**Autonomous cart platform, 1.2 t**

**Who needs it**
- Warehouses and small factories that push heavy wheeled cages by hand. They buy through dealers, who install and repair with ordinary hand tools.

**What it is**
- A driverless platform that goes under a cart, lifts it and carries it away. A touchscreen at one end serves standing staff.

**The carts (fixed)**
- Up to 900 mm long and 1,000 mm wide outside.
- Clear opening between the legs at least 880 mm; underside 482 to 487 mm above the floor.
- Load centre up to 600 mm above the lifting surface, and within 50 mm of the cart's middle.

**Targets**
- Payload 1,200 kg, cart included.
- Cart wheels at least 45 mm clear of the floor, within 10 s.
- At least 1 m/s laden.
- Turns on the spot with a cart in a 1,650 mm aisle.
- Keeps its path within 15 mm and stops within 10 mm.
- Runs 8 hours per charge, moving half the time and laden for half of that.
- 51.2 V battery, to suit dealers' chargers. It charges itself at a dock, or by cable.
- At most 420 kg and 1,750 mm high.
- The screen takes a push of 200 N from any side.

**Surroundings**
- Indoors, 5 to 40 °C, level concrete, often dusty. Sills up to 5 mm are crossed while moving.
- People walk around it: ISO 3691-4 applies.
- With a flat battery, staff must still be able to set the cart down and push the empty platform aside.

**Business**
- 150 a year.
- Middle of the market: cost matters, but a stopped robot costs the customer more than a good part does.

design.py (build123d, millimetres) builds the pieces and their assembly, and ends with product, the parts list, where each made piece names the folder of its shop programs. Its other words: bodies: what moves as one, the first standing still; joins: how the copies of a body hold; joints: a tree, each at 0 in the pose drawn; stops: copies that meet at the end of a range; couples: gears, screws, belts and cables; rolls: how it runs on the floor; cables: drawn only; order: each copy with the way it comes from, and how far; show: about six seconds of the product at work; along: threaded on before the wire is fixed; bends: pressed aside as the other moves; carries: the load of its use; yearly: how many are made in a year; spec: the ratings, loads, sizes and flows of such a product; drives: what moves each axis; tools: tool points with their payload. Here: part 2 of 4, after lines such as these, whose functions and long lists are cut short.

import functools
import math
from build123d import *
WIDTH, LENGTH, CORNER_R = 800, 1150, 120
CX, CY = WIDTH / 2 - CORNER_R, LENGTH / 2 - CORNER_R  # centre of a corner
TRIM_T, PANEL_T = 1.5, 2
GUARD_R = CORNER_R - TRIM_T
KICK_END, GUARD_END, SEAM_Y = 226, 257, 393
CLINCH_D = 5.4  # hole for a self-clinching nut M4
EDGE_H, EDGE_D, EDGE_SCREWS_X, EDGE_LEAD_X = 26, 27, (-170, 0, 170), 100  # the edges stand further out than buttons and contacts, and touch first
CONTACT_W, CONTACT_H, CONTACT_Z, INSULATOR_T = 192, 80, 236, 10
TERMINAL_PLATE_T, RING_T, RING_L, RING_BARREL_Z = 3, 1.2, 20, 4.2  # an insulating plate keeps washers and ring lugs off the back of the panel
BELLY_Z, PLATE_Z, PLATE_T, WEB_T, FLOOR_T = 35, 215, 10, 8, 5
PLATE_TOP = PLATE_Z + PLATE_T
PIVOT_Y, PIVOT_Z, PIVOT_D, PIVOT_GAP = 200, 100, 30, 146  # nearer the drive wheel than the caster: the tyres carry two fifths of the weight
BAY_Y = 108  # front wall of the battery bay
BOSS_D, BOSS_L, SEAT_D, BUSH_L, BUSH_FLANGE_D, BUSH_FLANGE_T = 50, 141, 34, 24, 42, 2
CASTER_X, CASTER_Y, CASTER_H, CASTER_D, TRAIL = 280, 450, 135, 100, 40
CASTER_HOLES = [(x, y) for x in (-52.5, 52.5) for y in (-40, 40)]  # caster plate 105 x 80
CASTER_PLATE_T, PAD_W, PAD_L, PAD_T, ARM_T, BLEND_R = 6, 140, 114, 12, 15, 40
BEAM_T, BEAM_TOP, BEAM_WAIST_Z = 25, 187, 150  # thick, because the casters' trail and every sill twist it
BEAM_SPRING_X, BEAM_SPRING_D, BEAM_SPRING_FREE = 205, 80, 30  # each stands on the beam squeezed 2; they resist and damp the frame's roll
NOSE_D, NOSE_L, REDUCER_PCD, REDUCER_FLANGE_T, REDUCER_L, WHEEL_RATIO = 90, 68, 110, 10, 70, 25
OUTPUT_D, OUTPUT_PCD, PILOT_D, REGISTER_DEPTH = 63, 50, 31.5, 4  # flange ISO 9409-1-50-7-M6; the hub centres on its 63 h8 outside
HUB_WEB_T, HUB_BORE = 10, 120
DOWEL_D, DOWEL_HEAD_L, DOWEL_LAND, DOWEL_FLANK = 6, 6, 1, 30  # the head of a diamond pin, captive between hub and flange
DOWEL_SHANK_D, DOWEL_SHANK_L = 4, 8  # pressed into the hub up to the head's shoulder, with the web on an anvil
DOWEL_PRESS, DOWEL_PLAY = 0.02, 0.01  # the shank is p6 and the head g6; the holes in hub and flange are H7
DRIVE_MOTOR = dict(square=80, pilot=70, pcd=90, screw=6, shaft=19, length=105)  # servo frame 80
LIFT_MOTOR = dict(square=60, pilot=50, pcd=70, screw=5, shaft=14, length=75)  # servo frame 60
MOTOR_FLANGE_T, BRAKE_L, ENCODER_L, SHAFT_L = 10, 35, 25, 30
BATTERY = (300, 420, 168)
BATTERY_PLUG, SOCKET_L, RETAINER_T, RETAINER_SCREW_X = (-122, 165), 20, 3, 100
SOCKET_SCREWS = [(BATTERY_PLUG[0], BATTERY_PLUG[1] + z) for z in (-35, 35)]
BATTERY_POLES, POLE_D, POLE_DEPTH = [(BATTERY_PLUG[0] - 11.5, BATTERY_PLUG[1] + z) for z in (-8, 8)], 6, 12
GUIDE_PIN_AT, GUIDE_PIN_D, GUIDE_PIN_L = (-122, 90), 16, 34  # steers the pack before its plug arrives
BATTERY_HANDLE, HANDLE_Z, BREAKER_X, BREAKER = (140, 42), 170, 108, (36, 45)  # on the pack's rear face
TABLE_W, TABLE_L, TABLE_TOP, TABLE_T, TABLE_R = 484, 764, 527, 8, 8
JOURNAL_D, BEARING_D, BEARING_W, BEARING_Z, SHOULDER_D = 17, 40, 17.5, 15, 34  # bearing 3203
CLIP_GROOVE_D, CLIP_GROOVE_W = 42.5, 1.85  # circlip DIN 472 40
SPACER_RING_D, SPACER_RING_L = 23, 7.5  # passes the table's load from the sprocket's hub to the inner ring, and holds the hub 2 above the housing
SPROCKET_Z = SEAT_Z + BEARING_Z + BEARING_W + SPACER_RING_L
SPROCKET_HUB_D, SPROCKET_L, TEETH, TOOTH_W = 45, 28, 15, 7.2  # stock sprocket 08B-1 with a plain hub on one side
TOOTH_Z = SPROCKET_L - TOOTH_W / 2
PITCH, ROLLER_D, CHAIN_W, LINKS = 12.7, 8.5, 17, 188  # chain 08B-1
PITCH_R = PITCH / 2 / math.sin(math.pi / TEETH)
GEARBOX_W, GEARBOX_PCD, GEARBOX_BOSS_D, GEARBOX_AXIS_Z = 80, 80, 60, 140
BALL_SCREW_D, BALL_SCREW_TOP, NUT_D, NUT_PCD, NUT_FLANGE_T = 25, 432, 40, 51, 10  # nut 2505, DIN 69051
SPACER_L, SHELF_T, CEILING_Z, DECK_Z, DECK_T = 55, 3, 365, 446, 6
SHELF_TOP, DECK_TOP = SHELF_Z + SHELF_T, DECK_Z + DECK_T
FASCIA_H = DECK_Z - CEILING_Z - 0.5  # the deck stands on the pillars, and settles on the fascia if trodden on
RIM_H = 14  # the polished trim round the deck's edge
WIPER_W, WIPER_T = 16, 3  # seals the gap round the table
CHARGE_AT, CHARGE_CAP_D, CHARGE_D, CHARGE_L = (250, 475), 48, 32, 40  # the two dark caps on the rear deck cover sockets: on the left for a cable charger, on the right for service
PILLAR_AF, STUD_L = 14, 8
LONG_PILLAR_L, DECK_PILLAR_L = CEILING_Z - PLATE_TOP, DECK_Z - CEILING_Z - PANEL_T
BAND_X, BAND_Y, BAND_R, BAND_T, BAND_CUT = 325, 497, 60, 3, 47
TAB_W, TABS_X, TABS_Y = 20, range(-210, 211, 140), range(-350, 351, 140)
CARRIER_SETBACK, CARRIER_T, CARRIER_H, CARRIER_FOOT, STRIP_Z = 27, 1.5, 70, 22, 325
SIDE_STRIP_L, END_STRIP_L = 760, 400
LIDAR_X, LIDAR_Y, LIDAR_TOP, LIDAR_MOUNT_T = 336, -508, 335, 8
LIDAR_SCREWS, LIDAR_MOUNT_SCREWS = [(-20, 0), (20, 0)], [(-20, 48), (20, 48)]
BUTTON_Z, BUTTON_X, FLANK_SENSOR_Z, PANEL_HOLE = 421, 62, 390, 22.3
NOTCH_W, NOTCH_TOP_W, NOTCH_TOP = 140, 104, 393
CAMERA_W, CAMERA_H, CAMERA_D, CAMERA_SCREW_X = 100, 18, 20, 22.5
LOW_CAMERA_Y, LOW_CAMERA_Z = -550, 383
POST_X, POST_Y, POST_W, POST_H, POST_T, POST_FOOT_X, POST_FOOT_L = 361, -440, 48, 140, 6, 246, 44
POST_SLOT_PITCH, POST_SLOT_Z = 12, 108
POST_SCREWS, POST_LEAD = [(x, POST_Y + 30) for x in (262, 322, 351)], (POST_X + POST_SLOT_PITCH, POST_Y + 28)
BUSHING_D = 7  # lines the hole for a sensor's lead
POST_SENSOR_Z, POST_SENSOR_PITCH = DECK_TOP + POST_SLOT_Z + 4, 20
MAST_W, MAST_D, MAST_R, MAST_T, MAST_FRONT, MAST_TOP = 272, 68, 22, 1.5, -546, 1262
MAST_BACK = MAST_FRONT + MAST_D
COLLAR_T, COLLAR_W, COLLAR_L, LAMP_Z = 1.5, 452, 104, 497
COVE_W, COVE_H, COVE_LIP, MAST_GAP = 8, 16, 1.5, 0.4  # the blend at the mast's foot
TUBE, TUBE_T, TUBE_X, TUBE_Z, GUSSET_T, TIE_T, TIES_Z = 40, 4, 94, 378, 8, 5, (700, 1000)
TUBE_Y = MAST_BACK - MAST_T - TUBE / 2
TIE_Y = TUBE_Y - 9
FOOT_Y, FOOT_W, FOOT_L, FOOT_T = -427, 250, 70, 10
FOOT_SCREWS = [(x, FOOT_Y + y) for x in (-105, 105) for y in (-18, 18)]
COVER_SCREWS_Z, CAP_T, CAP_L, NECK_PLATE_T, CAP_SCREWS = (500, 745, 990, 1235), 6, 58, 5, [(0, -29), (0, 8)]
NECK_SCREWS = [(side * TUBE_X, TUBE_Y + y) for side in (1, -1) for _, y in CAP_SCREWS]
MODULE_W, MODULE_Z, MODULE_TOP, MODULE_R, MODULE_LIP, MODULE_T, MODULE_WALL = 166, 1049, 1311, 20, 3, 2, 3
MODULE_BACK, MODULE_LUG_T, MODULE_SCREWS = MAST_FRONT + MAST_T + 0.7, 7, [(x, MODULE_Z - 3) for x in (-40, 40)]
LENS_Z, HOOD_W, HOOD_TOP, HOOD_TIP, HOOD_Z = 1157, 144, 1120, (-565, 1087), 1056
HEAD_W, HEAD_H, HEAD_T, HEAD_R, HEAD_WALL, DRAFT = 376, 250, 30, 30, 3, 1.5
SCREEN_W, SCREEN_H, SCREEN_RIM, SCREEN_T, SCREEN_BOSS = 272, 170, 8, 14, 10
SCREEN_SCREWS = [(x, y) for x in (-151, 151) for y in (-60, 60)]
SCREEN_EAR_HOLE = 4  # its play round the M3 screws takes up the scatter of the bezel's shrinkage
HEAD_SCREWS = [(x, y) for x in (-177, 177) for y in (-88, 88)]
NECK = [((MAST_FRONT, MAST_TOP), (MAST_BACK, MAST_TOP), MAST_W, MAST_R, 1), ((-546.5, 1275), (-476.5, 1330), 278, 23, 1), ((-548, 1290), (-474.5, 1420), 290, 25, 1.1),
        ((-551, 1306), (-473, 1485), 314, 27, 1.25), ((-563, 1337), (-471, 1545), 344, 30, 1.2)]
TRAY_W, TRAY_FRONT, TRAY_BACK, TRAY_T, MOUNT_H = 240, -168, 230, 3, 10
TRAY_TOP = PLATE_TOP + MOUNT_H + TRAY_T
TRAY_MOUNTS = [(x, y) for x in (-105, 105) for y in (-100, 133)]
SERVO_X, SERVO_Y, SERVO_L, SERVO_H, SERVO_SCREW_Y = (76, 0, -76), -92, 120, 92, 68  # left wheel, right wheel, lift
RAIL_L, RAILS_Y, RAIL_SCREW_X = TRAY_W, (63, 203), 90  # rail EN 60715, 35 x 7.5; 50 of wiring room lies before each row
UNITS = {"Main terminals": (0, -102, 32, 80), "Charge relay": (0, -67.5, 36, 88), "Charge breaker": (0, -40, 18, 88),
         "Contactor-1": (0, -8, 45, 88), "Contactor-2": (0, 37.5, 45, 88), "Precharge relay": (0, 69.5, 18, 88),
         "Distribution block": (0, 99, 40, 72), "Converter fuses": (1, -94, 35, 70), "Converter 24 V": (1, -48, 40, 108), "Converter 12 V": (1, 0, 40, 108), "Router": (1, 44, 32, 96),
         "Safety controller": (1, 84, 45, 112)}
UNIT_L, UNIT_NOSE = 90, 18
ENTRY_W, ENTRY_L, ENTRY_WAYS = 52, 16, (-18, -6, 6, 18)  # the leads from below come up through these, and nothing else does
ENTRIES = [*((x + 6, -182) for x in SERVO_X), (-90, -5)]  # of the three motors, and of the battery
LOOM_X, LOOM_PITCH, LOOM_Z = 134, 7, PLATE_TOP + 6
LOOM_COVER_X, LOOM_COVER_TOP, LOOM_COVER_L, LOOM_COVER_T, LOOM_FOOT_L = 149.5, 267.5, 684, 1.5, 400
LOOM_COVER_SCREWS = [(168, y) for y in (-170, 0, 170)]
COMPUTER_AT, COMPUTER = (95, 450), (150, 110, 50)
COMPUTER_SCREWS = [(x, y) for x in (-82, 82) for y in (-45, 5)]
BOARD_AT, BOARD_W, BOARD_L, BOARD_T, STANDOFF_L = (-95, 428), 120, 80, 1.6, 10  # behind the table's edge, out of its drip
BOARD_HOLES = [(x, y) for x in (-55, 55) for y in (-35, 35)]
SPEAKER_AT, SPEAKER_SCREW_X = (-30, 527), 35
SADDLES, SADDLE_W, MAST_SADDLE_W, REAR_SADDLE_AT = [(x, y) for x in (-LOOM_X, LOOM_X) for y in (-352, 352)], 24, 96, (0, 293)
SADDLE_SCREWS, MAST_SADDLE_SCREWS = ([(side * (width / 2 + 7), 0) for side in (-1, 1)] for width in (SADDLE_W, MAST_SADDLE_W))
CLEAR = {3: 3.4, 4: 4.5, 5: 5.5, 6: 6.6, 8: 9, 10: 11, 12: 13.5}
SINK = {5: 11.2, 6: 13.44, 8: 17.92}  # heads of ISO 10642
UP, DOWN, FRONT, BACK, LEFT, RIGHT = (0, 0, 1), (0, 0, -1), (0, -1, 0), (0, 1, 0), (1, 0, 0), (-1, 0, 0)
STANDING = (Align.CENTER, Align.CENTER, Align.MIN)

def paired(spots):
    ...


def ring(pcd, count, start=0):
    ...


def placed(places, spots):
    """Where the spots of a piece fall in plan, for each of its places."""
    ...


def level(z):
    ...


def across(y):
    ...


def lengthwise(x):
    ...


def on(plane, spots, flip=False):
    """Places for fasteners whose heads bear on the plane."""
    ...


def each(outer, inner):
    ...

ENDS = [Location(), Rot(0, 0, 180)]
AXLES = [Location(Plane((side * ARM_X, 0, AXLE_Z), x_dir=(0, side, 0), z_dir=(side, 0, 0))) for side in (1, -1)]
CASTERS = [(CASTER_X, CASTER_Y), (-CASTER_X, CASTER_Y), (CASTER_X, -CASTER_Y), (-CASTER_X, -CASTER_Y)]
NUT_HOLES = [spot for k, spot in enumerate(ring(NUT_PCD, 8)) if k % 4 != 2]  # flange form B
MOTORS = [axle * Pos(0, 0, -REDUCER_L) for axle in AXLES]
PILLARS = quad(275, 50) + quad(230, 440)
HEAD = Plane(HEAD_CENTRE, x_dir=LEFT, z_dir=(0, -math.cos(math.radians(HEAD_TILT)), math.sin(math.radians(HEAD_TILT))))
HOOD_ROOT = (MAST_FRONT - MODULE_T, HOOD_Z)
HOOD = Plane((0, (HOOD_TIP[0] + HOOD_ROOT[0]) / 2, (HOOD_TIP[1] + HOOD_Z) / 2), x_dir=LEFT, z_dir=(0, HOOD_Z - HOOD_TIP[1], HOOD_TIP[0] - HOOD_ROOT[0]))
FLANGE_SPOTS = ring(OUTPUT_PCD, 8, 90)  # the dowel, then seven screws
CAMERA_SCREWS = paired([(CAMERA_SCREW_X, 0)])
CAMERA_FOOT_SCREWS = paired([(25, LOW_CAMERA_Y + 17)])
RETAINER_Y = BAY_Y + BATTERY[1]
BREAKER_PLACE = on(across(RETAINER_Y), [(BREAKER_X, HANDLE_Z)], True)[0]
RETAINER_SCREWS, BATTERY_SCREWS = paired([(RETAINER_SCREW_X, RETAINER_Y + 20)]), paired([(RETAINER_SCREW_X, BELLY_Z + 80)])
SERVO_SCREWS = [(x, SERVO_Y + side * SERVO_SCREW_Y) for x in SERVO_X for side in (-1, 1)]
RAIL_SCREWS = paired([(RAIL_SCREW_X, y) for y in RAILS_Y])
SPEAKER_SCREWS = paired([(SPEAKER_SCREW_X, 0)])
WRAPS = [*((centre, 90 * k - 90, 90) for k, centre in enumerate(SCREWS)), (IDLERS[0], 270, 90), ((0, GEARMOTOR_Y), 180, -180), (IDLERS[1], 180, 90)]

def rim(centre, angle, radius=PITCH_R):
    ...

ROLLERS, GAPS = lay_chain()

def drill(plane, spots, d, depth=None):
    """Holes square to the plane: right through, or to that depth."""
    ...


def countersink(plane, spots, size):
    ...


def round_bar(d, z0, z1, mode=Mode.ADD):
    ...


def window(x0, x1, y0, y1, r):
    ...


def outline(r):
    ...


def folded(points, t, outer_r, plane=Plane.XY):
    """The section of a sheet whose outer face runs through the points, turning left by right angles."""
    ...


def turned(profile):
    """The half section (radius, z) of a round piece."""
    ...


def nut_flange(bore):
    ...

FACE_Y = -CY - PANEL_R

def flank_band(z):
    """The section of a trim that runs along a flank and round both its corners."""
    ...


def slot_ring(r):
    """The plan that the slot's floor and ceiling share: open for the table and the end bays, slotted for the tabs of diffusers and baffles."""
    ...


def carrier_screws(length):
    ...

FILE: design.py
def make_diffuser():
    height = CEILING_Z - SHELF_TOP - 0.3
    with BuildPart() as p:
        extrude(folded([(-BAND_X, BAND_Y - BAND_CUT), (-BAND_X, -BAND_Y), (BAND_X - BAND_CUT, -BAND_Y)], BAND_T, BAND_R), amount=height, dir=UP)
        with Locations(*[(x, -BAND_Y + BAND_T / 2, -SHELF_T) for x in TABS_X]):
            Box(TAB_W, BAND_T, SHELF_T + height + PANEL_T, align=STANDING)
        with Locations(*[(-BAND_X + BAND_T / 2, y, -SHELF_T) for y in TABS_Y]):
            Box(BAND_T, TAB_W, SHELF_T + height + PANEL_T, align=STANDING)
    return p.part


def make_scanner_baffle():
    height = CEILING_Z - SHELF_TOP - 0.3
    with BuildPart() as p:
        with BuildSketch(Plane.XZ):
            Rectangle(60, height, align=(Align.CENTER, Align.MIN))
            with Locations((0, -SHELF_T)):
                Rectangle(TAB_W, SHELF_T + height + PANEL_T, align=(Align.CENTER, Align.MIN))
        extrude(amount=BAND_T / 2, both=True)
    return p.part


def light_carrier(length):
    with BuildPart() as p:
        extrude(folded([(-CARRIER_FOOT, 0), (0, 0), (0, CARRIER_H)], CARRIER_T, 2 * CARRIER_T, Plane.YZ), amount=length / 2, both=True)
        drill(Plane.XY, carrier_screws(length), CLEAR[4])
    return p.part


def make_side_carrier():
    return light_carrier(SIDE_STRIP_L)


def make_end_carrier():
    return light_carrier(END_STRIP_L)


STUD_RELIEF_D, STUD_RELIEF_W = 6.2, 2


def pillar(length, tap):
    """A hexagon with an M8 stud below and a tapped hole above."""
    with BuildPart() as p:
        with BuildSketch():
            RegularPolygon(PILLAR_AF / 2, 6, major_radius=False)
        extrude(amount=length)
        stud = STUD_L + STUD_RELIEF_W
        revolve(turned([(0, -stud), (3.2, -stud), (4, 0.8 - stud), (4, -STUD_RELIEF_W), (STUD_RELIEF_D / 2, -STUD_RELIEF_W), (STUD_RELIEF_D / 2, 0), (0, 0)]), Axis.Z)
        drill(level(length), [(0, 0)], tap, 15)
    return p.part


def make_long_pillar():
    return pillar(LONG_PILLAR_L, 8)


def make_deck_pillar():
    return pillar(DECK_PILLAR_L, 6)


def make_lidar_mount():
    with BuildPart() as p:
        with BuildSketch():
            with Locations((0, 15)):
                RectangleRounded(60, 86, 8)
        extrude(amount=LIDAR_MOUNT_T)
        countersink(Plane.XY.rotated((180, 0, 0)), LIDAR_SCREWS, 5)
        drill(Plane.XY, LIDAR_MOUNT_SCREWS, CLEAR[5])
    return p.part


def make_ceiling():
    with BuildPart() as p:
        extrude(level(CEILING_Z) * slot_ring(GUARD_R - PANEL_T), amount=PANEL_T, dir=UP)
        with BuildSketch(level(CEILING_Z)):
            with Locations((0, -CY - GUARD_R)):
                RectangleRounded(NOTCH_W, 36, 5)
        extrude(amount=PANEL_T, mode=Mode.SUBTRACT)
        drill(Plane.XY, PILLARS, CLEAR[8])
        drill(Plane.XY, CAMERA_FOOT_SCREWS, CLEAR[4])
    return p.part


def make_rear_fascia():
    x, y = CX + GUARD_R, CY + GUARD_R
    with BuildPart() as p:
        extrude(folded([(-x, -SEAM_Y), (-x, -y), (x, -y), (x, -SEAM_Y)], PANEL_T, GUARD_R, level(CEILING_Z)), amount=FASCIA_H, dir=UP)
        drill(across(-y), [(0, BUTTON_Z)], PANEL_HOLE, 3)  # at the rear a second stop button
    return p.part


def make_front_fascia():
    face = across(-CY - GUARD_R)
    with BuildPart() as p:
        add(make_rear_fascia())
        drill(face, paired([(BUTTON_X, BUTTON_Z)]), PANEL_HOLE, 3)
        with BuildSketch(face) as notch:
            Polygon((-NOTCH_W / 2, CEILING_Z), (NOTCH_W / 2, CEILING_Z), (NOTCH_TOP_W / 2, NOTCH_TOP), (-NOTCH_TOP_W / 2, NOTCH_TOP), align=None)
            fillet(notch.vertices().group_by(Axis.Y)[-1], 8)
        extrude(amount=-PANEL_T, mode=Mode.SUBTRACT)
    return p.part


def make_side_fascia():
    with BuildPart() as p:
        with BuildSketch(lengthwise(CX + GUARD_R - PANEL_T)):
            with Locations((0, CEILING_Z)):
                Rectangle(2 * SEAM_Y - 2, FASCIA_H, align=(Align.CENTER, Align.MIN))
        extrude(amount=PANEL_T)
        drill(Plane.YZ, [(0, FLANK_SENSOR_Z)], 12.3)
    return p.part


def make_camera_bracket():
    z = CEILING_Z + PANEL_T
    with BuildPart() as p:
        extrude(folded([(LOW_CAMERA_Y, LOW_CAMERA_Z + 10), (LOW_CAMERA_Y, z), (LOW_CAMERA_Y + 26, z)], PANEL_T, 2 * PANEL_T, Plane.YZ), amount=34, both=True)
        drill(level(z), CAMERA_FOOT_SCREWS, CLINCH_D, 3)
        drill(across(LOW_CAMERA_Y), placed([Pos(0, LOW_CAMERA_Z)], CAMERA_SCREWS), CLEAR[3], 3)
        drill(across(LOW_CAMERA_Y), [(0, LOW_CAMERA_Z)], 10, 3)
    return p.part


def deck_half():
    """The deck parts across its middle, so that the rear half lifts off the computer and the board"""
    with BuildPart() as p:
        with BuildSketch(level(DECK_Z)):
            outline(GUARD_R - 0.5)
            RectangleRounded(TABLE_W + 8, TABLE_L + 8, TABLE_R + 4, mode=Mode.SUBTRACT)
            with Locations((0, -0.4)):
                Rectangle(WIDTH, LENGTH, align=(Align.CENTER, Align.MIN), mode=Mode.SUBTRACT)
        extrude(amount=DECK_T)
        countersink(level(DECK_TOP), [(x, y) for x, y in PILLARS if y < 0], 6)
    return p.part


def make_rear_deck():
    with BuildPart() as p:
        add(deck_half())
        drill(Plane.XY, placed(ENDS[1:], paired([CHARGE_AT])), CHARGE_D + 0.5)
    return p.part


def make_front_deck():
    with BuildPart() as p:
        add(deck_half())
        with BuildSketch(level(DECK_Z)):
            with Locations((0, MAST_BACK + 1)):
                RectangleRounded(2 * TUBE_X + TUBE + 4, CAP_L + 4.5, 3, align=(Align.CENTER, Align.MAX))
        extrude(amount=DECK_T, mode=Mode.SUBTRACT)
        drill(Plane.XY, paired(POST_SCREWS), 5)
        drill(Plane.XY, paired([POST_LEAD]), BUSHING_D)
    return p.part


def make_side_trim():
    """Taped to the fascia only, so that the deck still lifts off."""
    with BuildPart() as p:
        extrude(flank_band(DECK_TOP), amount=RIM_H, dir=DOWN)
    return p.part


def make_end_trim():
    with BuildPart() as p:
        with BuildSketch(across(-LENGTH / 2)):
            with Locations((0, DECK_TOP)):
                Rectangle(2 * KICK_END - 1, RIM_H, align=(Align.CENTER, Align.MAX))
        extrude(amount=-TRIM_T)
    return p.part


def make_left_post():
    foot_end = POST_Y + POST_FOOT_L
    with BuildPart() as p:
        extrude(folded([(POST_Y, DECK_TOP + POST_H), (POST_Y, DECK_TOP), (foot_end, DECK_TOP)], POST_T, 2 * POST_T, lengthwise(POST_X)), amount=POST_W / 2, both=True)
        fillet(p.edges().filter_by(Axis.Y).group_by(Axis.Z)[-1], 12)
        with Locations((POST_FOOT_X, foot_end, DECK_TOP)):
            Box(POST_X - POST_FOOT_X, POST_FOOT_L - 16, POST_T, align=(Align.MIN, Align.MAX, Align.MIN))
        with BuildSketch(across(POST_Y)):
            with Locations((POST_X, DECK_TOP + POST_SLOT_Z)), GridLocations(POST_SLOT_PITCH, 0, 3, 1):
                SlotOverall(46, 5, rotation=90)
        extrude(amount=-POST_T, mode=Mode.SUBTRACT)
        drill(Plane.XY, POST_SCREWS, CLEAR[5])
        drill(Plane.XY, [POST_LEAD], BUSHING_D + 3.5)
    return p.part


def make_right_post():
    with BuildPart() as p:
        add(mirror(make_left_post(), Plane.YZ, mode=Mode.PRIVATE))
    return p.part


# ---- Mast: its spine is cranked, so that nothing stands in the scanners' slot
def make_mast_foot():
    with BuildPart() as p:
        with BuildSketch(level(PLATE_TOP)):
            with Locations((0, FOOT_Y)):
                RectangleRounded(FOOT_W, FOOT_L, 8)
        extrude(amount=FOOT_T)
        drill(Plane.XY, FOOT_SCREWS, CLEAR[10])
    return p.part


def make_mast_gusset():
    z, front, back, nose, top = PLATE_TOP + FOOT_T, FOOT_Y - FOOT_L / 2 + 4, FOOT_Y + FOOT_L / 2 - 4, TUBE_Y - 14, DECK_Z - 4
    with BuildPart() as p:
        with BuildSketch(Plane.YZ) as s:
            Polygon((front, z), (back, z), (back, top - 45), (back - 45, top), (nose, top), (nose, TUBE_Z + 5), (front, TUBE_Z + 5), align=None)
            fillet(s.vertices().sort_by_distance((front, TUBE_Z, 0))[0], 12)
        extrude(amount=GUSSET_T / 2, both=True)
    return p.part


def make_mast_tube():
    with BuildPart() as p:
        with BuildSketch(level(TUBE_Z)):
            RectangleRounded(TUBE, TUBE, 2 * TUBE_T)
            RectangleRounded(TUBE - 2 * TUBE_T, TUBE - 2 * TUBE_T, TUBE_T, mode=Mode.SUBTRACT)
        extrude(amount=MAST_TOP - CAP_T - TUBE_Z)
        drill(across(TUBE / 2), [(0, z) for z in COVER_SCREWS_Z], 4, TUBE_T + 1)
    return p.part


def make_tube_cap():
    with BuildPart() as p:
        with BuildSketch():
            with Locations((0, TUBE / 2 - 1)):
                RectangleRounded(TUBE, CAP_L, 2 * TUBE_T, align=(Align.CENTER, Align.MAX))
        extrude(amount=CAP_T)
        drill(Plane.XY, CAP_SCREWS, 5)
    return p.part


def make_mast_tie():
    with BuildPart() as p:
        Box(2 * TUBE_X - TUBE, TIE_T, 50)
        drill(Plane.XZ, MAST_SADDLE_SCREWS, 4)
    return p.part


COVER_SCREWS = paired([(TUBE_X, z) for z in COVER_SCREWS_Z])


def module_plan(inset, top):
    """The grey module seen from the front, so much smaller at its sides and foot."""
    with BuildSketch() as s:
        with Locations((0, MODULE_Z + inset)):
            Rectangle(MODULE_W - 2 * inset, top - MODULE_Z - inset, align=(Align.CENTER, Align.MIN))
        fillet(s.vertices().group_by(Axis.Y)[0], MODULE_R - inset)
    return s.sketch


def make_mast_shell():
    x, opening = MAST_W / 2, TUBE_X - 14
    with BuildPart() as p:
        section = [(-opening, MAST_BACK), (-x, MAST_BACK), (-x, MAST_FRONT), (x, MAST_FRONT), (x, MAST_BACK), (opening, MAST_BACK)]
        extrude(folded(section, MAST_T, MAST_R, level(DECK_TOP)), amount=MAST_TOP - DECK_TOP, dir=UP)
        extrude(across(MAST_FRONT) * module_plan(MODULE_LIP, MAST_TOP), amount=3, both=True, mode=Mode.SUBTRACT)
        drill(across(MAST_FRONT), [(0, LAMP_Z)], 12.3, 3)
        drill(across(MAST_BACK), COVER_SCREWS, 5.5, 3)
    return p.part


def make_mast_collar():
    """A polished plate on the deck round the mast's foot."""
    with BuildPart() as p:
        with BuildSketch(level(DECK_TOP)):
            with Locations((0, 1.5 - CY - GUARD_R)):
                RectangleRounded(COLLAR_W, COLLAR_L, 4, align=(Align.CENTER, Align.MIN))
            window(-MAST_W / 2 - MAST_GAP, MAST_W / 2 + MAST_GAP, MAST_FRONT - MAST_GAP, MAST_BACK + MAST_GAP, MAST_R + MAST_GAP)
        extrude(amount=COLLAR_T)
    return p.part


def make_mast_cove():
    """Blends the mast into its collar."""
    foot = Plane((0, MAST_FRONT + MAST_D / 2, DECK_TOP + COLLAR_T))
    with BuildPart() as p:
        with BuildSketch(foot) as opening:
            RectangleRounded(MAST_W + 2 * MAST_GAP, MAST_D + 2 * MAST_GAP, MAST_R + MAST_GAP)
        with BuildSketch(Plane((0, MAST_BACK + MAST_GAP, foot.origin.Z), x_dir=BACK, z_dir=LEFT)) as section:
            with BuildLine():
                hollow = TangentArc((COVE_LIP, COVE_H), (COVE_W, COVE_LIP), tangent=(0, -1))
                Polyline(hollow @ 1, (COVE_W, 0), (0, 0), (0, COVE_H), hollow @ 0)
            make_face()
        sweep(section.sketch, opening.sketch.wire())
    return p.part


def make_mast_cover():
    bottom = DECK_TOP + COLLAR_T + COVE_H + 1
    with BuildPart() as p:
        with BuildSketch(across(MAST_BACK + MAST_T)):
            with Locations((0, bottom)):
                RectangleRounded(MAST_W - 2 * MAST_R - 4, MAST_TOP - bottom - 2, 5, align=(Align.CENTER, Align.MIN))
        extrude(amount=MAST_T)
        drill(Plane.XZ, COVER_SCREWS, 5)
    return p.part


CAMERA_SINK = 1  # the depth camera lies this far inside the hood


def hood(wall=0):
    """The wedge that tilts the depth camera toward the floor, or the hollow inside it."""
    face = HOOD_ROOT[0] + wall
    with BuildPart() as p:
        with BuildSketch(Plane.YZ) as side:
            Polygon((face, HOOD_Z + wall), (face + 1, HOOD_Z + wall), (face + 1, HOOD_TOP - wall), (face, HOOD_TOP - wall), (HOOD_TIP[0] + wall, HOOD_TIP[1]), align=None)
            fillet(side.vertices().sort_by(Axis.X)[0], 8)
        extrude(amount=HOOD_W / 2, both=True)
        with BuildSketch(level(HOOD_Z)) as plan:
            with Locations((0, face + 1)):
                Trapezoid(HOOD_W - 2 * wall, HOOD_ROOT[0] - HOOD_TIP[0] + 4, 58, rotation=180, align=(Align.CENTER, Align.MIN))
            fillet(plan.vertices().group_by(Axis.Y)[0], 20)
        extrude(amount=HOOD_TOP - HOOD_Z, mode=Mode.INTERSECT)
    return p.part


def neck(wall=0):
    """The neck's outside, or the hollow in it, run on through the back of the head."""
    sections = []
    for (front_y, front_z), (back_y, back_z), width, r, share in NECK:
        front, back = Vector(0, front_y + wall, max(front_z, MAST_TOP + wall)), Vector(0, back_y - wall, max(back_z, MAST_TOP + wall))
        with BuildSketch(Plane((front + back) / 2, x_dir=LEFT, z_dir=Vector(LEFT).cross(back - front))) as section:
            RectangleRounded(width - 2 * share * wall, (back - front).length, r - wall)
        sections.append(section.sketch)
    with BuildPart() as p:
        loft(sections)
    return p.part


def make_camera_module():
    """Slides down into the shell's cut-out between two lips. Two screws behind its foot draw the front lip tight."""
    face, back, top = MAST_FRONT - MODULE_T, MODULE_BACK, MAST_TOP - 0.5
    with BuildPart() as p:
        extrude(across(face) * module_plan(0, top), amount=MODULE_T, dir=BACK)
        extrude(across(face) * module_plan(MODULE_LIP + 0.5, top), amount=back - face + 1.5, dir=BACK)
        extrude(across(back) * module_plan(-2, top), amount=1.5, dir=BACK)
        extrude(across(face + MODULE_WALL) * module_plan(MODULE_LIP + 3, top - 3), amount=5, dir=BACK, mode=Mode.SUBTRACT)
        with BuildSketch(across(face)):  # a broad rib carries the round camera
            with Locations((0, HOOD_TOP)):
                Rectangle(50, top - HOOD_TOP, align=(Align.CENTER, Align.MIN))
        extrude(amount=face - back - 1.5)
        with BuildSketch(Plane.YZ):  # the top lies on the neck and follows it up to the chin
            with BuildLine():
                chin = TangentArc((face, MAST_TOP), (face - 11, MODULE_TOP), tangent=(0, 1))
                Polyline(chin @ 1, (MAST_FRONT, MODULE_TOP), (MAST_FRONT, top), (face, top), chin @ 0)
            make_face()
        extrude(amount=MODULE_W / 2, both=True)
        add(Pos(0, -0.3) * neck(), mode=Mode.SUBTRACT)
        add(hood())
        add(hood(MODULE_WALL), mode=Mode.SUBTRACT)
        with BuildSketch(across(back)):
            with Locations(*[(x, z - 6) for x, z in MODULE_SCREWS]):
                Rectangle(14, 30, align=(Align.CENTER, Align.MIN))
        extrude(amount=-MODULE_LUG_T)
        drill(across(back + MODULE_LUG_T), MODULE_SCREWS, 5, MODULE_LUG_T + 0.3)
        with BuildSketch(HOOD.offset(-2)):
            Rectangle(CAMERA_W + 5, CAMERA_H + 5)
        extrude(amount=-CAMERA_D - CAMERA_SINK - 1)
        with BuildSketch(HOOD):
            RectangleRounded(CAMERA_W + 0.6, CAMERA_H + 0.6, 5)
        extrude(amount=-CAMERA_D - CAMERA_SINK, mode=Mode.SUBTRACT)
        seat = HOOD.offset(-CAMERA_D - CAMERA_SINK)
        drill(seat, CAMERA_SCREWS, CLEAR[3], 4)
        drill(seat, [(0, 0)], 12, 4)
        drill(across(face), [(0, LENS_Z)], 16.5, 8)
    return p.part


def head_back():
    """The flange that closes the bezel from behind."""
    inset = HEAD_WALL + 0.5
    with BuildPart() as p:
        with BuildSketch(HEAD.offset(-HEAD_T)):
            RectangleRounded(HEAD_W - 2 * inset, HEAD_H - 2 * inset, HEAD_R - inset)
        extrude(amount=HEAD_WALL)
    return p.part


def neck_openings():
    """Through the neck's floor: four screws and the leads."""
    with BuildPart() as p:
        with BuildSketch(level(MAST_TOP)):
            with Locations(*NECK_SCREWS):
                Circle(CLEAR[5] / 2)
            with Locations((0, TUBE_Y + 2)):
                RectangleRounded(104, 24, 8)
        extrude(amount=HEAD_WALL)
    return p.part


def make_neck_plate():
    """Clamps the neck's floor out to its walls."""
    inset = HEAD_WALL + 2.5
    with BuildPart() as p:
        with BuildSketch(level(MAST_TOP + HEAD_WALL)):
            with Locations((0, MAST_FRONT + MAST_D / 2)):
                RectangleRounded(MAST_W - 2 * inset, MAST_D - 2 * inset, MAST_R - inset)
            window(-56, 56, TUBE_Y - 14, MAST_BACK + 20, 10)
        extrude(amount=NECK_PLATE_T)
        drill(Plane.XY, NECK_SCREWS, CLEAR[5])
    return p.part


def make_head_shell():
    with BuildPart() as p:
        add(neck())
        split(bisect_by=HEAD.offset(-HEAD_T), keep=Keep.BOTTOM)
        add(head_back())
        add(neck(HEAD_WALL), mode=Mode.SUBTRACT)
        add(neck_openings(), mode=Mode.SUBTRACT)
        drill(HEAD.offset(-HEAD_T), HEAD_SCREWS, CLEAR[4], HEAD_WALL + 1)
    return p.part


def bezel_body(wall=0):
    """The bezel's outside, or the hollow in it; its front face is z = 0."""
    with BuildPart() as p:
        with BuildSketch(level(-HEAD_T)):
            RectangleRounded(HEAD_W - 2 * wall, HEAD_H - 2 * wall, HEAD_R - wall)
        extrude(amount=HEAD_T - wall, taper=DRAFT)
        fillet(p.faces().sort_by(Axis.Z)[-1].edges(), 8 - wall)
    return p.part

def make_bezel():
    with BuildPart() as p:
        add(bezel_body())
        add(bezel_body(HEAD_WALL), mode=Mode.SUBTRACT)
        with BuildSketch():
            RectangleRounded(SCREEN_W, SCREEN_H, 3)
        extrude(amount=-HEAD_WALL, mode=Mode.SUBTRACT)
        for spots, depth, insert_d in ((HEAD_SCREWS, HEAD_T - HEAD_WALL, 5), (SCREEN_SCREWS, SCREEN_BOSS, 4)):
            with BuildSketch(level(-depth)):
                with Locations(*spots):
                    Circle(insert_d / 2 + 2.2)
            extrude(amount=depth - HEAD_WALL + 1, taper=-0.6)
            drill(level(-depth), spots, insert_d, 7)
        with Locations(*on(level(HEAD_WALL - HEAD_T), HEAD_SCREWS)):
            Cone(2.4, 2.1, HEAD_T - 2 * HEAD_WALL, align=STANDING, mode=Mode.SUBTRACT)
    return p.part


# ---- Electrics
def make_tray():
    x, y = ENTRIES[3]
    with BuildPart() as p:
        with BuildSketch(level(TRAY_TOP - TRAY_T)):
            with Locations((0, TRAY_FRONT)):
                RectangleRounded(TRAY_W, TRAY_BACK - TRAY_FRONT, 6, align=(Align.CENTER, Align.MIN))
            window(-TRAY_W, x + ENTRY_W / 2, y - 10, y + 10, 6)  # the battery's leads rise here
        extrude(amount=TRAY_T)
        drill(Plane.XY, TRAY_MOUNTS, CLEAR[5])
        drill(Plane.XY, SERVO_SCREWS + RAIL_SCREWS, CLINCH_D)
    return p.part


def make_loom_cover():
    """Keeps a loom down and in, away from chain and carriage; it is open toward the tray."""
    x, t = LOOM_COVER_X, LOOM_COVER_T
    with BuildPart() as p:
        extrude(folded([(x, PLATE_TOP + 6), (x, LOOM_COVER_TOP), (LOOM_X - SADDLE_W / 2, LOOM_COVER_TOP)], t, 2 * t, Plane.XZ), amount=LOOM_COVER_L / 2, both=True)
        extrude(folded([(x - t, PLATE_TOP + 10), (x - t, PLATE_TOP), (x + 26, PLATE_TOP)], t, 2 * t, Plane.XZ), amount=LOOM_FOOT_L / 2, both=True)
        drill(Plane.XY, LOOM_COVER_SCREWS, CLEAR[4])
    return p.part


def make_interface_board():
    with BuildPart() as p:
        Box(BOARD_W, BOARD_L, BOARD_T, align=STANDING)
        drill(Plane.XY, BOARD_HOLES, 3.2)
    return p.part


def socket(z, across_flats, depth):
    with BuildSketch() as s:
        RegularPolygon(across_flats / 2, 6, major_radius=False)
    return extrude(level(z) * s.sketch, amount=depth, dir=DOWN, mode=Mode.SUBTRACT)


@functools.cache
def screw(standard, d, length):
    """ISO 4762 cap, ISO 7380 button or ISO 10642 countersunk socket screw."""
    r = d / 2
    shank = [(0, -length), (r - 0.4, -length), (r, 0.4 - length)]
    if standard == "ISO4762":
        head, key = {3: (2.75, 2.5), 4: (3.5, 3), 5: (4.25, 4), 6: (5, 5), 8: (6.5, 6), 10: (8, 8), 12: (9, 10)}[d]
        top, profile = d, [(r, 0), (head, 0), (head, 0.9 * d), (head - 0.1 * d, d)]
    elif standard == "ISO7380":
        head, key = {3: (2.85, 2), 4: (3.8, 2.5), 5: (4.75, 3), 6: (5.25, 4), 8: (7, 5)}[d]
        top = 0.55 * d
        profile = [(r, 0), (head, 0), (head, 0.15 * top), (0.9 * head, 0.4 * top), (0.65 * key, top)]
    else:
        head, key = SINK[d] / 2, {5: 3, 6: 4, 8: 5}[d]
        top, profile = 0, [(r, r - head), (head, 0)]
    with BuildPart() as p:
        revolve(turned([*shank, *profile, (0, top)]), Axis.Z)
        socket(top, key, 0.4 * d)
    return p.part


def hex_nut(d, across_flats, height):
    with BuildPart() as p:
        with BuildSketch():
            RegularPolygon(across_flats / 2, 6, major_radius=False)
            Circle(d / 2, mode=Mode.SUBTRACT)
        extrude(amount=height)
    return p.part


def stepped(*steps, bore=0):
    """A round part from its steps (diameter, z from, z to)."""
    with BuildPart() as p:
        for d, z0, z1 in steps:
            round_bar(d, z0, z1)
        if bore:
            drill(Plane.XY, [(0, 0)], bore)
    return p.part


def standoff(d, across_flats, length, stud):
    with BuildPart() as p:
        with BuildSketch():
            RegularPolygon(across_flats / 2, 6, major_radius=False)
        extrude(amount=length)
        round_bar(d, -stud, 0)
        drill(level(length), [(0, 0)], d, min(12, length - 2))
    return p.part


def make_tray_mount():
    with BuildPart() as p:
        round_bar(16, 0, MOUNT_H)
        round_bar(5, -8, 0)
        drill(level(MOUNT_H), [(0, 0)], 5, 7)
    return p.part


def make_beam_spring():
    """As fitted, its foot drawn 0.3 into the beam."""
    with BuildPart() as p:
        round_bar(BEAM_SPRING_D, BEAM_TOP - PLATE_Z - 0.3, 0)
        fillet(p.edges().filter_by(GeomType.CIRCLE).sort_by(Axis.Z)[0], 3)
        round_bar(8, 0, PLATE_T - 1)
    return p.part


def make_pivot_bush():
    bore, seat, flange = PIVOT_D / 2 + 0.02, SEAT_D / 2 + 0.02, BUSH_FLANGE_D / 2
    with BuildPart() as p:
        revolve(turned([(bore + 0.5, -BUSH_FLANGE_T), (flange, -BUSH_FLANGE_T), (flange, 0), (seat, 0), (seat, BUSH_L - 1.2), (seat - 0.5, BUSH_L), (bore + 0.5, BUSH_L), (bore, BUSH_L - 0.5), (bore, 0.5 - BUSH_FLANGE_T)]), Axis.Z)
    return p.part


def make_caster_plate():
    with BuildPart() as p:
        with BuildSketch(level(CASTER_H)):
            RectangleRounded(135, 110, 12)
        extrude(amount=-CASTER_PLATE_T)
        round_bar(88, CASTER_H - 14, CASTER_H)
        round_bar(30.1, CASTER_H - 14, CASTER_H - 7, Mode.SUBTRACT)
        round_bar(60, CASTER_H - 7, CASTER_H - 2, Mode.SUBTRACT)
        drill(Plane.XY, CASTER_HOLES, CLEAR[10])
    return p.part


def make_caster_fork():
    crown, axle = CASTER_H - 14.1, CASTER_D / 2
    with BuildPart() as p:
        round_bar(88, crown - 12, crown)
        round_bar(30, crown, CASTER_H - 6.9)
        round_bar(59.9, CASTER_H - 6.9, CASTER_H - 2.1)
        with BuildSketch(lengthwise(35), lengthwise(-40)):
            Polygon((-25, crown - 6), (TRAIL - 13, axle - 7), (TRAIL + 15, axle), (35, crown - 6), align=None)
            with Locations((TRAIL, axle)):
                Circle(15)
        extrude(amount=5)
        drill(Plane.YZ, [(TRAIL, axle)], 12.1)
    return p.part


def make_caster_wheels():
    with BuildPart() as p:
        round_bar(CASTER_D, 2, 33)
        fillet(p.edges().filter_by(GeomType.CIRCLE), 4)
        round_bar(74, 29, 33, Mode.SUBTRACT)
        round_bar(28, 0, 34.9)
        round_bar(12, 0, 40)
        mirror(about=Plane.XY)
    return p.part


def keyed(d, z0, z1, mode=Mode.ADD, play=0):
    """A shaft with its parallel key, or the bore that takes it."""
    round_bar(d + play, z0, z1, mode)
    with Locations((d / 2, 0, z0)):
        Box(5 + play, 5 + play, z1 - z0, align=STANDING, mode=mode)


def motor_case(square, pilot, pcd, screw, shaft, length):
    with BuildPart() as p:
        with BuildSketch():
            RectangleRounded(square, square, 6)
        extrude(amount=-MOTOR_FLANGE_T)
        with BuildSketch() as body:
            Rectangle(square, square)
            chamfer(body.vertices(), square * 0.31)
        extrude(amount=-length)
        round_bar(pilot - 0.03, 0, 3)
        with Locations((0, square / 2 - 1, 20 - length)):
            Box(24, 17, 22, align=(Align.CENTER, Align.MIN, Align.CENTER))  # socket for power
        round_bar(square * 0.5 + 0.6, 7.9 - length, -13.9, Mode.SUBTRACT)
        drill(Plane.XY, [(0, 0)], shaft + 0.06)
        drill(Plane.XY, ring(pcd, 4, 45), CLEAR[screw])
    return p.part


def motor_rotor(square, shaft, length, **_):
    with BuildPart() as p:
        round_bar(shaft, -length - BRAKE_L - 8, 6)
        round_bar(square * 0.5, 8 - length, -14)
        keyed(shaft, 6, SHAFT_L)
    return p.part


def motor_brake(square, shaft, length, **_):
    with BuildPart() as p:
        round_bar(square - 4, -length - BRAKE_L, -length)
        with Locations((0, square / 2 - 8, -length - BRAKE_L / 2)):
            Box(14, 24, 14, align=(Align.CENTER, Align.MIN, Align.CENTER))  # the coil's socket
        drill(Plane.XY, [(0, 0)], shaft + 0.5)
    return p.part


def motor_encoder(square, shaft, length, **_):
    face = -length - BRAKE_L
    with BuildPart() as p:
        round_bar(square - 8, face - ENCODER_L, face)
        fillet(p.edges().filter_by(GeomType.CIRCLE).sort_by(Axis.Z)[0], 5)
        with Locations((0, square / 2 - 8, face - 12)):
            Box(18, 24, 16, align=(Align.CENTER, Align.MIN, Align.CENTER))
        round_bar(shaft + 0.5, face - 9, face, Mode.SUBTRACT)
    return p.part


def motor_seat(plane, pilot, pcd, screw, **_):
    drill(plane, [(0, 0)], pilot, 4)
    drill(plane, ring(pcd, 4, 45), screw, 14)


def reducer_input(shaft, length):
    with BuildPart() as p:
        round_bar(shaft + 13, 5, length)
        keyed(shaft, 5, SHAFT_L, Mode.SUBTRACT, 0.02)
    return p.part


def make_wheel_reducer():
    with BuildPart() as p:
        round_bar(REDUCER_PCD + 16, -REDUCER_FLANGE_T, 0)
        round_bar(NOSE_D - 0.03, 25 - REDUCER_L, NOSE_L - 6)
        chamfer(p.edges().filter_by(GeomType.CIRCLE).sort_by(Axis.Z)[-1], 1)
        with BuildSketch(level(-REDUCER_L)):
            RectangleRounded(DRIVE_MOTOR["square"], DRIVE_MOTOR["square"], 6)
        extrude(amount=25)
        round_bar(OUTPUT_D + 0.1, 0, NOSE_L, Mode.SUBTRACT)
        round_bar(OUTPUT_D + 12.1, 19.9, 50.1, Mode.SUBTRACT)
        drill(Plane.XY, [(0, 0)], DRIVE_MOTOR["shaft"] + 13.1)
        motor_seat(level(-REDUCER_L), **DRIVE_MOTOR)
        drill(level(-REDUCER_FLANGE_T / 2), ring(REDUCER_PCD, 6), CLEAR[8], 6)
    return p.part


def make_wheel_flange():
    with BuildPart() as p:
        round_bar(OUTPUT_D - 0.03, 0.1, NOSE_L)
        chamfer(p.edges().filter_by(GeomType.CIRCLE).sort_by(Axis.Z)[-1], 0.5)
        round_bar(OUTPUT_D + 12, 20, 50)
        drill(level(NOSE_L), [(0, 0)], PILOT_D, 6)
        drill(level(NOSE_L), FLANGE_SPOTS[:1], DOWEL_D, 7)
        drill(level(NOSE_L), FLANGE_SPOTS[1:], 6, 14)
    return p.part


def make_wheel_dowel():
    """Its two lands lie along the bolt circle and clock the wheel; its relieved flanks leave the centring to the register."""
    slope = math.tan(math.radians(DOWEL_FLANK))
    half_width = DOWEL_LAND / 2 + slope * math.sqrt(DOWEL_D ** 2 - DOWEL_LAND ** 2) / 2
    with BuildPart() as p:
        round_bar(DOWEL_D - DOWEL_PLAY, -DOWEL_HEAD_L, 0)
        chamfer(p.edges().filter_by(GeomType.CIRCLE).sort_by(Axis.Z)[0], 0.6)
        with BuildSketch():
            Polygon((half_width / slope, 0), (0, half_width), (-half_width / slope, 0), (0, -half_width), align=None)
        extrude(amount=-DOWEL_HEAD_L, mode=Mode.INTERSECT)
        round_bar(DOWEL_SHANK_D + DOWEL_PRESS, 0, DOWEL_SHANK_L)
        chamfer(p.edges().filter_by(GeomType.CIRCLE).sort_by(Axis.Z)[-1], 0.6)
    return p.part


GEARBOX_Z = GEARBOX_AXIS_Z - GEARBOX_W / 2
GEAR_SHAFT_D = 30


def make_lift_reducer():
    inlet = across(GEARBOX_W / 2) * Pos(0, GEARBOX_AXIS_Z)
    with BuildPart() as p:
        with BuildSketch(level(GEARBOX_Z)):
            RectangleRounded(GEARBOX_W, GEARBOX_W, 5)
        extrude(amount=PLATE_Z - GEARBOX_Z)
        round_bar(GEARBOX_BOSS_D, PLATE_Z, SPROCKET_Z - 8)
        round_bar(GEAR_SHAFT_D + 0.1, GEARBOX_AXIS_Z + 13.9, SPROCKET_Z, Mode.SUBTRACT)
        round_bar(50.1, 179.9, 210.1, Mode.SUBTRACT)
        drill(inlet, [(0, 0)], LIFT_MOTOR["shaft"] + 13.1, 55.1)
        motor_seat(inlet, **LIFT_MOTOR)
        drill(level(PLATE_Z), ring(GEARBOX_PCD, 4, 45), 6, 14)
    return p.part


def make_lift_shaft():
    with BuildPart() as p:
        round_bar(GEAR_SHAFT_D, GEARBOX_AXIS_Z + 14 - SPROCKET_Z, 0)
        round_bar(50, 180 - SPROCKET_Z, 210 - SPROCKET_Z)
        round_bar(JOURNAL_D, 0, SPROCKET_L - 0.5)
        keyseat()
        drill(level(SPROCKET_L - 0.5), [(0, 0)], 6, 15)
    return p.part


KEY_Z, KEY_L = 6, 16  # key DIN 6885 5 x 5


def make_key():
    with BuildPart() as p:
        with Locations((JOURNAL_D / 2 - 0.5, 0, KEY_Z)):
            Box(5, 5, KEY_L, align=STANDING)
    return p.part


def keyseat():
    add(make_key(), mode=Mode.SUBTRACT)


JOURNAL_L, JOURNAL_THREAD_L, LOCKNUT_H = SPACER_RING_L + BEARING_W, 10.5, 8.7


def make_ball_screw():
    with BuildPart() as p:
        round_bar(JOURNAL_D, -JOURNAL_L - JOURNAL_THREAD_L, SPROCKET_L)
        round_bar(BALL_SCREW_D, SPROCKET_L, BALL_SCREW_TOP - SPROCKET_Z)
        chamfer(p.edges().filter_by(GeomType.CIRCLE).sort_by(Axis.Z)[-1], 1.5)
        keyseat()
    return p.part


def make_ball_nut():
    with BuildPart() as p:
        extrude(nut_flange(BALL_SCREW_D), amount=NUT_FLANGE_T, dir=DOWN)
        round_bar(NUT_D, 0, 41)
        drill(Plane.XY, [(0, 0)], BALL_SCREW_D + 0.06)
        drill(Plane.XY, NUT_HOLES, 6)
    return p.part


def make_locknut():
    with BuildPart() as p:
        add(stepped((28, 1 - LOCKNUT_H, 0), (24, 0, 1), bore=JOURNAL_D))
        with PolarLocations(14, 4):
            Box(4, 4, 2 * LOCKNUT_H, mode=Mode.SUBTRACT)
    return p.part


def make_circlip():
    with BuildPart() as p:
        add(stepped((CLIP_GROOVE_D, 0, CLIP_GROOVE_W - 0.1), bore=35))
        with Locations((BEARING_D / 2, 0)):
            Box(12, 7, 8, mode=Mode.SUBTRACT)
    return p.part


def toothed_disc():
    with BuildSketch(level(TOOTH_Z - TOOTH_W / 2)) as s:
        Circle(PITCH_R + 2.2)
        with PolarLocations(PITCH_R, TEETH):
            Circle(ROLLER_D / 2 + 0.05, mode=Mode.SUBTRACT)
            Polygon((-1.9, -3.8), (4, -7), (4, 7), (-1.9, 3.8), align=None, mode=Mode.SUBTRACT)
    return s.sketch


@functools.cache
def make_sprocket():
    with BuildPart() as p:
        extrude(toothed_disc(), amount=TOOTH_W, dir=UP)
        round_bar(SPROCKET_HUB_D, 0, SPROCKET_L)
        keyed(JOURNAL_D, 0, SPROCKET_L, Mode.SUBTRACT, 0.02)
    return p.part


def make_idler():
    with BuildPart() as p:
        extrude(toothed_disc(), amount=TOOTH_W, dir=UP)
        round_bar(42, TOOTH_Z - 6, TOOTH_Z + 6)
        drill(Plane.XY, [(0, 0)], 22.1)
        round_bar(28.1, TOOTH_Z - 3.05, TOOTH_Z + 3.05, Mode.SUBTRACT)
    return p.part


def chain_loop(offset):
    with BuildSketch() as s:
        with BuildLine():
            arcs = [ThreePointArc(*(rim(centre, start + wrap * f, PITCH_R + offset * math.copysign(1, wrap)) for f in (0, 0.5, 1))) for centre, start, wrap in WRAPS]
            for a, b in zip(arcs, arcs[1:] + arcs[:1]):
                Line(a @ 1, b @ 0)
        make_face()
    return s.sketch


def make_chain():
    inside = 7.75
    with BuildPart() as p:
        plates = chain_loop(5.5) - chain_loop(-5.5)
        for way in (UP, DOWN):
            extrude(level(way[2] * inside / 2) * plates, amount=2.5, dir=way)
        with Locations(*ROLLERS):
            Cylinder(ROLLER_D / 2, inside)
            Cylinder(2.2, CHAIN_W)
    return p.part


def make_battery():
    z = BELLY_Z + FLOOR_T
    with BuildPart() as p:
        with Locations((0, BAY_Y, z)):
            Box(*BATTERY, align=(Align.CENTER, Align.MIN, Align.MIN))
        fillet(p.edges().filter_by(Axis.Y), 6)
        with BuildSketch(across(BAY_Y)):
            with Locations(BATTERY_PLUG):
                RectangleRounded(36, 48, 4)
        extrude(amount=2 * WEB_T)
        chamfer(p.faces().sort_by(Axis.Y)[0].edges(), 2)
        drill(across(BAY_Y - 2 * WEB_T), BATTERY_POLES, POLE_D, POLE_DEPTH + 1)
        with BuildSketch(across(BAY_Y)):
            with Locations(GUIDE_PIN_AT):
                SlotCenterToCenter(4, GUIDE_PIN_D + 0.4, rotation=90)
        extrude(amount=-GUIDE_PIN_L - 2, mode=Mode.SUBTRACT)
        drill(across(RETAINER_Y), BATTERY_SCREWS, 6, 12)
        add(BREAKER_PLACE * make_breaker(), mode=Mode.SUBTRACT)
        with BuildSketch(level(HANDLE_Z)):  # a bow handle draws it out
            with Locations((0, RETAINER_Y)):
                RectangleRounded(BATTERY_HANDLE[0], 2 * BATTERY_HANDLE[1], 18)
                RectangleRounded(BATTERY_HANDLE[0] - 20, 2 * BATTERY_HANDLE[1] - 20, 8, mode=Mode.SUBTRACT)
        extrude(amount=7, both=True)
        with Locations(*[(0, y, z + BATTERY[2]) for y in (BAY_Y + 70, RETAINER_Y - 70)]):  # two sunk grips carry it
            Box(120, 100, 48, align=(Align.CENTER, Align.CENTER, Align.MAX), mode=Mode.SUBTRACT)
            Box(120, 22, 14, align=(Align.CENTER, Align.CENTER, Align.MAX))
    return p.part


def make_breaker():
    with BuildPart() as p:
        Box(*BREAKER, 32, align=STANDING)
        with Locations((0, 0, -2)):  # its body lies behind the pack's wall
            Box(*BREAKER, 2, align=STANDING)
            Box(BREAKER[0], BREAKER[1] + 15, 30, align=(Align.CENTER, Align.CENTER, Align.MAX))
        with Locations((0, 6, 32)):
            Box(BREAKER[0] - 6, 8, 10, align=STANDING)
    return p.part


def make_guide_pin():
    r = GUIDE_PIN_D / 2
    with BuildPart() as p:
        revolve(turned([(0, -WEB_T), (4, -WEB_T), (4, 0), (r, 0), (r, GUIDE_PIN_L - 12), (r - 4, GUIDE_PIN_L), (0, GUIDE_PIN_L)]), Axis.Z)
        socket(GUIDE_PIN_L, 5, 5)
    return p.part


def make_battery_socket():
    """The battery plugs itself in here as it is pushed home."""
    with BuildPart() as p:
        Box(44, 84, 4, align=STANDING)
        Box(44, 54, SOCKET_L, align=STANDING)
        Box(37, 49, 8.5, align=STANDING, mode=Mode.SUBTRACT)
        chamfer(p.faces().sort_by(Axis.Z)[0].inner_wires()[0].edges(), 1.5)
        for spots, d in ((SOCKET_SCREWS, CLEAR[5]), (BATTERY_POLES, POLE_D)):
            drill(Plane.XY, placed([Pos(-BATTERY_PLUG[0], -BATTERY_PLUG[1])], spots), d)
    return p.part


def make_safety_edge():
    with BuildPart() as p:
        with BuildSketch(Plane.YZ) as s:
            Rectangle(EDGE_D, EDGE_H, align=(Align.MAX, Align.CENTER))
            fillet(s.vertices().group_by(Axis.X)[0], 10)
        extrude(amount=KICK_END - 2, both=True)
        drill(Plane.XZ, [(x, 0) for x in EDGE_SCREWS_X], 4, 9)
    return p.part


LIDAR_BASE_H = 44


def make_lidar():
    top = LIDAR_TOP - PLATE_TOP - LIDAR_MOUNT_T
    with BuildPart() as p:
        with BuildSketch():
            RectangleRounded(56, 56, 8)
        extrude(amount=LIDAR_BASE_H)
        revolve(turned([(0, 0), (20, 0), (20, LIDAR_BASE_H), (29.5, LIDAR_BASE_H), (29.5, 57), (23, 60), (21, top - 12), (23, top - 12), (23, top - 2), (21, top), (0, top)]), Axis.Z)
        drill(Plane.XY, LIDAR_SCREWS, 5, 10)
    return p.part


def make_depth_camera():
    with BuildPart() as p:
        with BuildSketch():
            RectangleRounded(CAMERA_W, CAMERA_H, 5)
        extrude(amount=CAMERA_D)
        drill(level(CAMERA_D), [(x, 0) for x in (-32, -12, 12, 32)], 8, 0.6)
        drill(Plane.XY, CAMERA_SCREWS, 3, 7)
    return p.part


def panel_unit(head_d, head_h, thread_d, length):
    """A button, lamp or sensor that a nut holds in a panel at z = 0."""
    with BuildPart() as p:
        round_bar(head_d, 0, head_h)
        chamfer(p.edges().filter_by(GeomType.CIRCLE).sort_by(Axis.Z)[-1], head_h / 3)
        round_bar(thread_d, -length, 0)
        round_bar(head_d * 0.7, head_h - 0.5, head_h, Mode.SUBTRACT)
    return p.part


STOP_BODY_L, BUTTON_L, SENSOR_L, LENS_L = 42, 32, 30, 20


def make_stop_button():
    with BuildPart() as p:
        round_bar(40, 9, 18)
        fillet(p.edges().filter_by(GeomType.CIRCLE).sort_by(Axis.Z)[-1], 6)
        round_bar(29, 0, 4)
        round_bar(22, -STOP_BODY_L, 9)
    return p.part


def make_release_switch():
    with BuildPart() as p:
        round_bar(29, 0, 6)
        round_bar(22, -STOP_BODY_L, 0)
        Box(7, 26, 18, align=STANDING)
    return p.part


def make_ring_lug():
    with BuildPart() as p:
        with BuildSketch():
            Circle(5)
            Rectangle(RING_L, 6, align=(Align.MAX, Align.CENTER))
            Circle(2.65, mode=Mode.SUBTRACT)
        extrude(amount=RING_T)
        with BuildSketch(lengthwise(-RING_L)):
            with Locations((0, RING_BARREL_Z)):
                Circle(RING_BARREL_Z - 0.2)
        extrude(amount=RING_L / 2)
    return p.part


def make_wiper():
    """Stuck under one half of the deck, its edge drawn 0.2 into the apron."""
    with BuildPart() as p:
        with BuildSketch(level(DECK_Z)):
            RectangleRounded(TABLE_W + 2 * WIPER_W, TABLE_L + 2 * WIPER_W, TABLE_R + WIPER_W)
            RectangleRounded(TABLE_W - 0.4, TABLE_L - 0.4, TABLE_R - 0.2, mode=Mode.SUBTRACT)
            with Locations((0, -0.4)):
                Rectangle(WIDTH, LENGTH, align=(Align.CENTER, Align.MIN), mode=Mode.SUBTRACT)
        extrude(amount=-WIPER_T)
    return p.part


def make_cable_entry():
    with BuildPart() as p:
        for rim_w, z0, z1 in ((4, 0, 2), (0, -PLATE_T, 0), (0.6, -PLATE_T - 1.5, -PLATE_T)):
            with BuildSketch(level(z0)):
                RectangleRounded(ENTRY_W + 2 * rim_w, ENTRY_L + 2 * rim_w, 4 + rim_w)
            extrude(amount=z1 - z0)
        drill(Plane.XY, [(x, 0) for x in ENTRY_WAYS], 9.2)
    return p.part


def make_cart_sensor():
    with BuildPart() as p:
        with BuildSketch():
            RectangleRounded(16, 34, 2)
        extrude(amount=-26)
        drill(Plane.XY, [(0, side * POST_SENSOR_PITCH / 2) for side in (1, -1)], 4, 9)
        drill(level(-26), [(0, -6), (0, 6)], 8, 0.6)
    return p.part


def make_touchscreen():
    with BuildPart() as p:
        with BuildSketch(level(-HEAD_WALL)):
            RectangleRounded(SCREEN_W + 2 * SCREEN_RIM, SCREEN_H + 2 * SCREEN_RIM, 3)
        extrude(amount=-SCREEN_T)
        with BuildSketch(level(-SCREEN_BOSS)):
            with Locations(*SCREEN_SCREWS):
                RectangleRounded(16, 14, 2)
        extrude(amount=-1.5)
        drill(Plane.XY, SCREEN_SCREWS, SCREEN_EAR_HOLE)
    return p.part


def block(width, length, height):
    with BuildPart() as p:
        Box(width, length, height, align=STANDING)
    return p.part


def flanged_box(size, foot, screws):
    with BuildPart() as p:
        Box(*size, align=STANDING)
        Box(*foot, 3, align=STANDING)
        drill(Plane.XY, screws, CLEAR[4])
    return p.part


def make_servo_drive():
    with BuildPart() as p:
        Box(46, 2 * SERVO_SCREW_Y + 14, 4, align=STANDING)
        with Locations((-6, 0)):
            Box(34, SERVO_L - 8, SERVO_H, align=STANDING)
        with Locations((-6, 0, 12)):
            Box(26, SERVO_L, SERVO_H - 14, align=STANDING)  # the plugs, at both ends
        with Locations((17, 0)), GridLocations(0, 12, 1, 10):
            Box(12, 3, SERVO_H - 4, align=STANDING)
        drill(Plane.XY, [(0, side * SERVO_SCREW_Y) for side in (1, -1)], CLEAR[4])
    return p.part


def make_rail():
    half = [(12.5, 1), (12.5, 7.5), (17.5, 7.5), (17.5, 6.5), (13.5, 6.5), (13.5, 0)]
    with BuildPart() as p:
        with BuildSketch(Plane.YZ):
            Polygon(*half, *((-y, z) for y, z in reversed(half)), align=None)
        extrude(amount=RAIL_L / 2, both=True)
        drill(Plane.XY, paired([(RAIL_SCREW_X, 0)]), CLEAR[4])
    return p.part


def rail_unit(name):
    """A unit whose foot snaps over the lips of the 35 mm rail."""
    _, _, width, height = UNITS[name]
    half = [(0, 7.5), (17.55, 7.5), (17.55, 6.45), (17, 6.45), (18, 3), (UNIT_L / 2, 3), (UNIT_L / 2, height - UNIT_NOSE), (22, height - UNIT_NOSE), (22, height), (0, height)]
    with BuildPart() as p:
        with BuildSketch(Plane.YZ):
            Polygon(*half, align=None)
            mirror(about=Plane.YZ)
        extrude(amount=width / 2, both=True)
    return p.part


def unit_place(name):
    rail, x, _, _ = UNITS[name]
    return Pos(x, RAILS_Y[rail], TRAY_TOP)


def make_computer():
    width, length, height = COMPUTER
    with BuildPart() as p:
        Box(width + 26, length, 3, align=STANDING)
        Box(width, length, height - 10, align=STANDING)
        with GridLocations(12, 0, 13, 1):
            Box(3, length, height, align=STANDING)
        drill(Plane.XY, COMPUTER_SCREWS, CLEAR[4])
    return p.part


def saddle(width, height, screws):
    with BuildPart() as p:
        with BuildSketch(Plane.XZ) as s:
            Rectangle(width + 4, height + 2, align=(Align.CENTER, Align.MIN))
            fillet(s.vertices().group_by(Axis.Y)[-1], 4)
            Rectangle(width + 24, 3, align=(Align.CENTER, Align.MIN))
            window(-width / 2, width / 2, -5, height, 2)
        extrude(amount=6, both=True)
        drill(Plane.XY, screws, CLEAR[4])
    return p.part


def make_speaker():
    with BuildPart() as p:
        with BuildSketch():
            SlotCenterToCenter(2 * SPEAKER_SCREW_X, 16)
        extrude(amount=3)
        round_bar(56, 0, 30)
        round_bar(46, 27, 30, Mode.SUBTRACT)
        drill(Plane.XY, SPEAKER_SCREWS, CLEAR[4])
    return p.part


# ---- Fasteners: standard, size, length and places. Those in metal are set with medium threadlocker
FASCIA_Y = -CY - GUARD_R
EDGES = [Location(), ENDS[1] * Pos(0, -PANEL_T)]  # on the front panel, and on the battery door
SIDE_PANELS = each(ENDS, [Rot(0, 0, 90)])
MAST_SADDLES = on(across(TIE_Y + TIE_T / 2), [(0, z) for z in TIES_Z], True)
CONTACTS = Plane(across(FACE_Y) * Pos(0, CONTACT_Z))
BOARD_Z = PLATE_TOP + STANDOFF_L
POST_SENSORS = on(across(POST_Y + POST_T), paired([(POST_LEAD[0], POST_SENSOR_Z)]))
FASTENERS = {
    "Reducer screw": ("ISO4762", 8, 25, each(AXLES, on(level(-REDUCER_FLANGE_T), ring(REDUCER_PCD, 6), True))),
    "Motor screw": ("ISO4762", 6, 20, each(MOTORS, on(level(-MOTOR_FLANGE_T), ring(DRIVE_MOTOR["pcd"], 4, 45), True))),
    "Wheel screw": ("ISO4762", 6, 20, each(AXLES, on(level(NOSE_L + HUB_WEB_T), FLANGE_SPOTS[1:]))),
    "Caster screw": ("ISO4762", 10, 16, each([Pos(*c) for c in CASTERS], on(level(CASTER_H - CASTER_PLATE_T), CASTER_HOLES, True))),
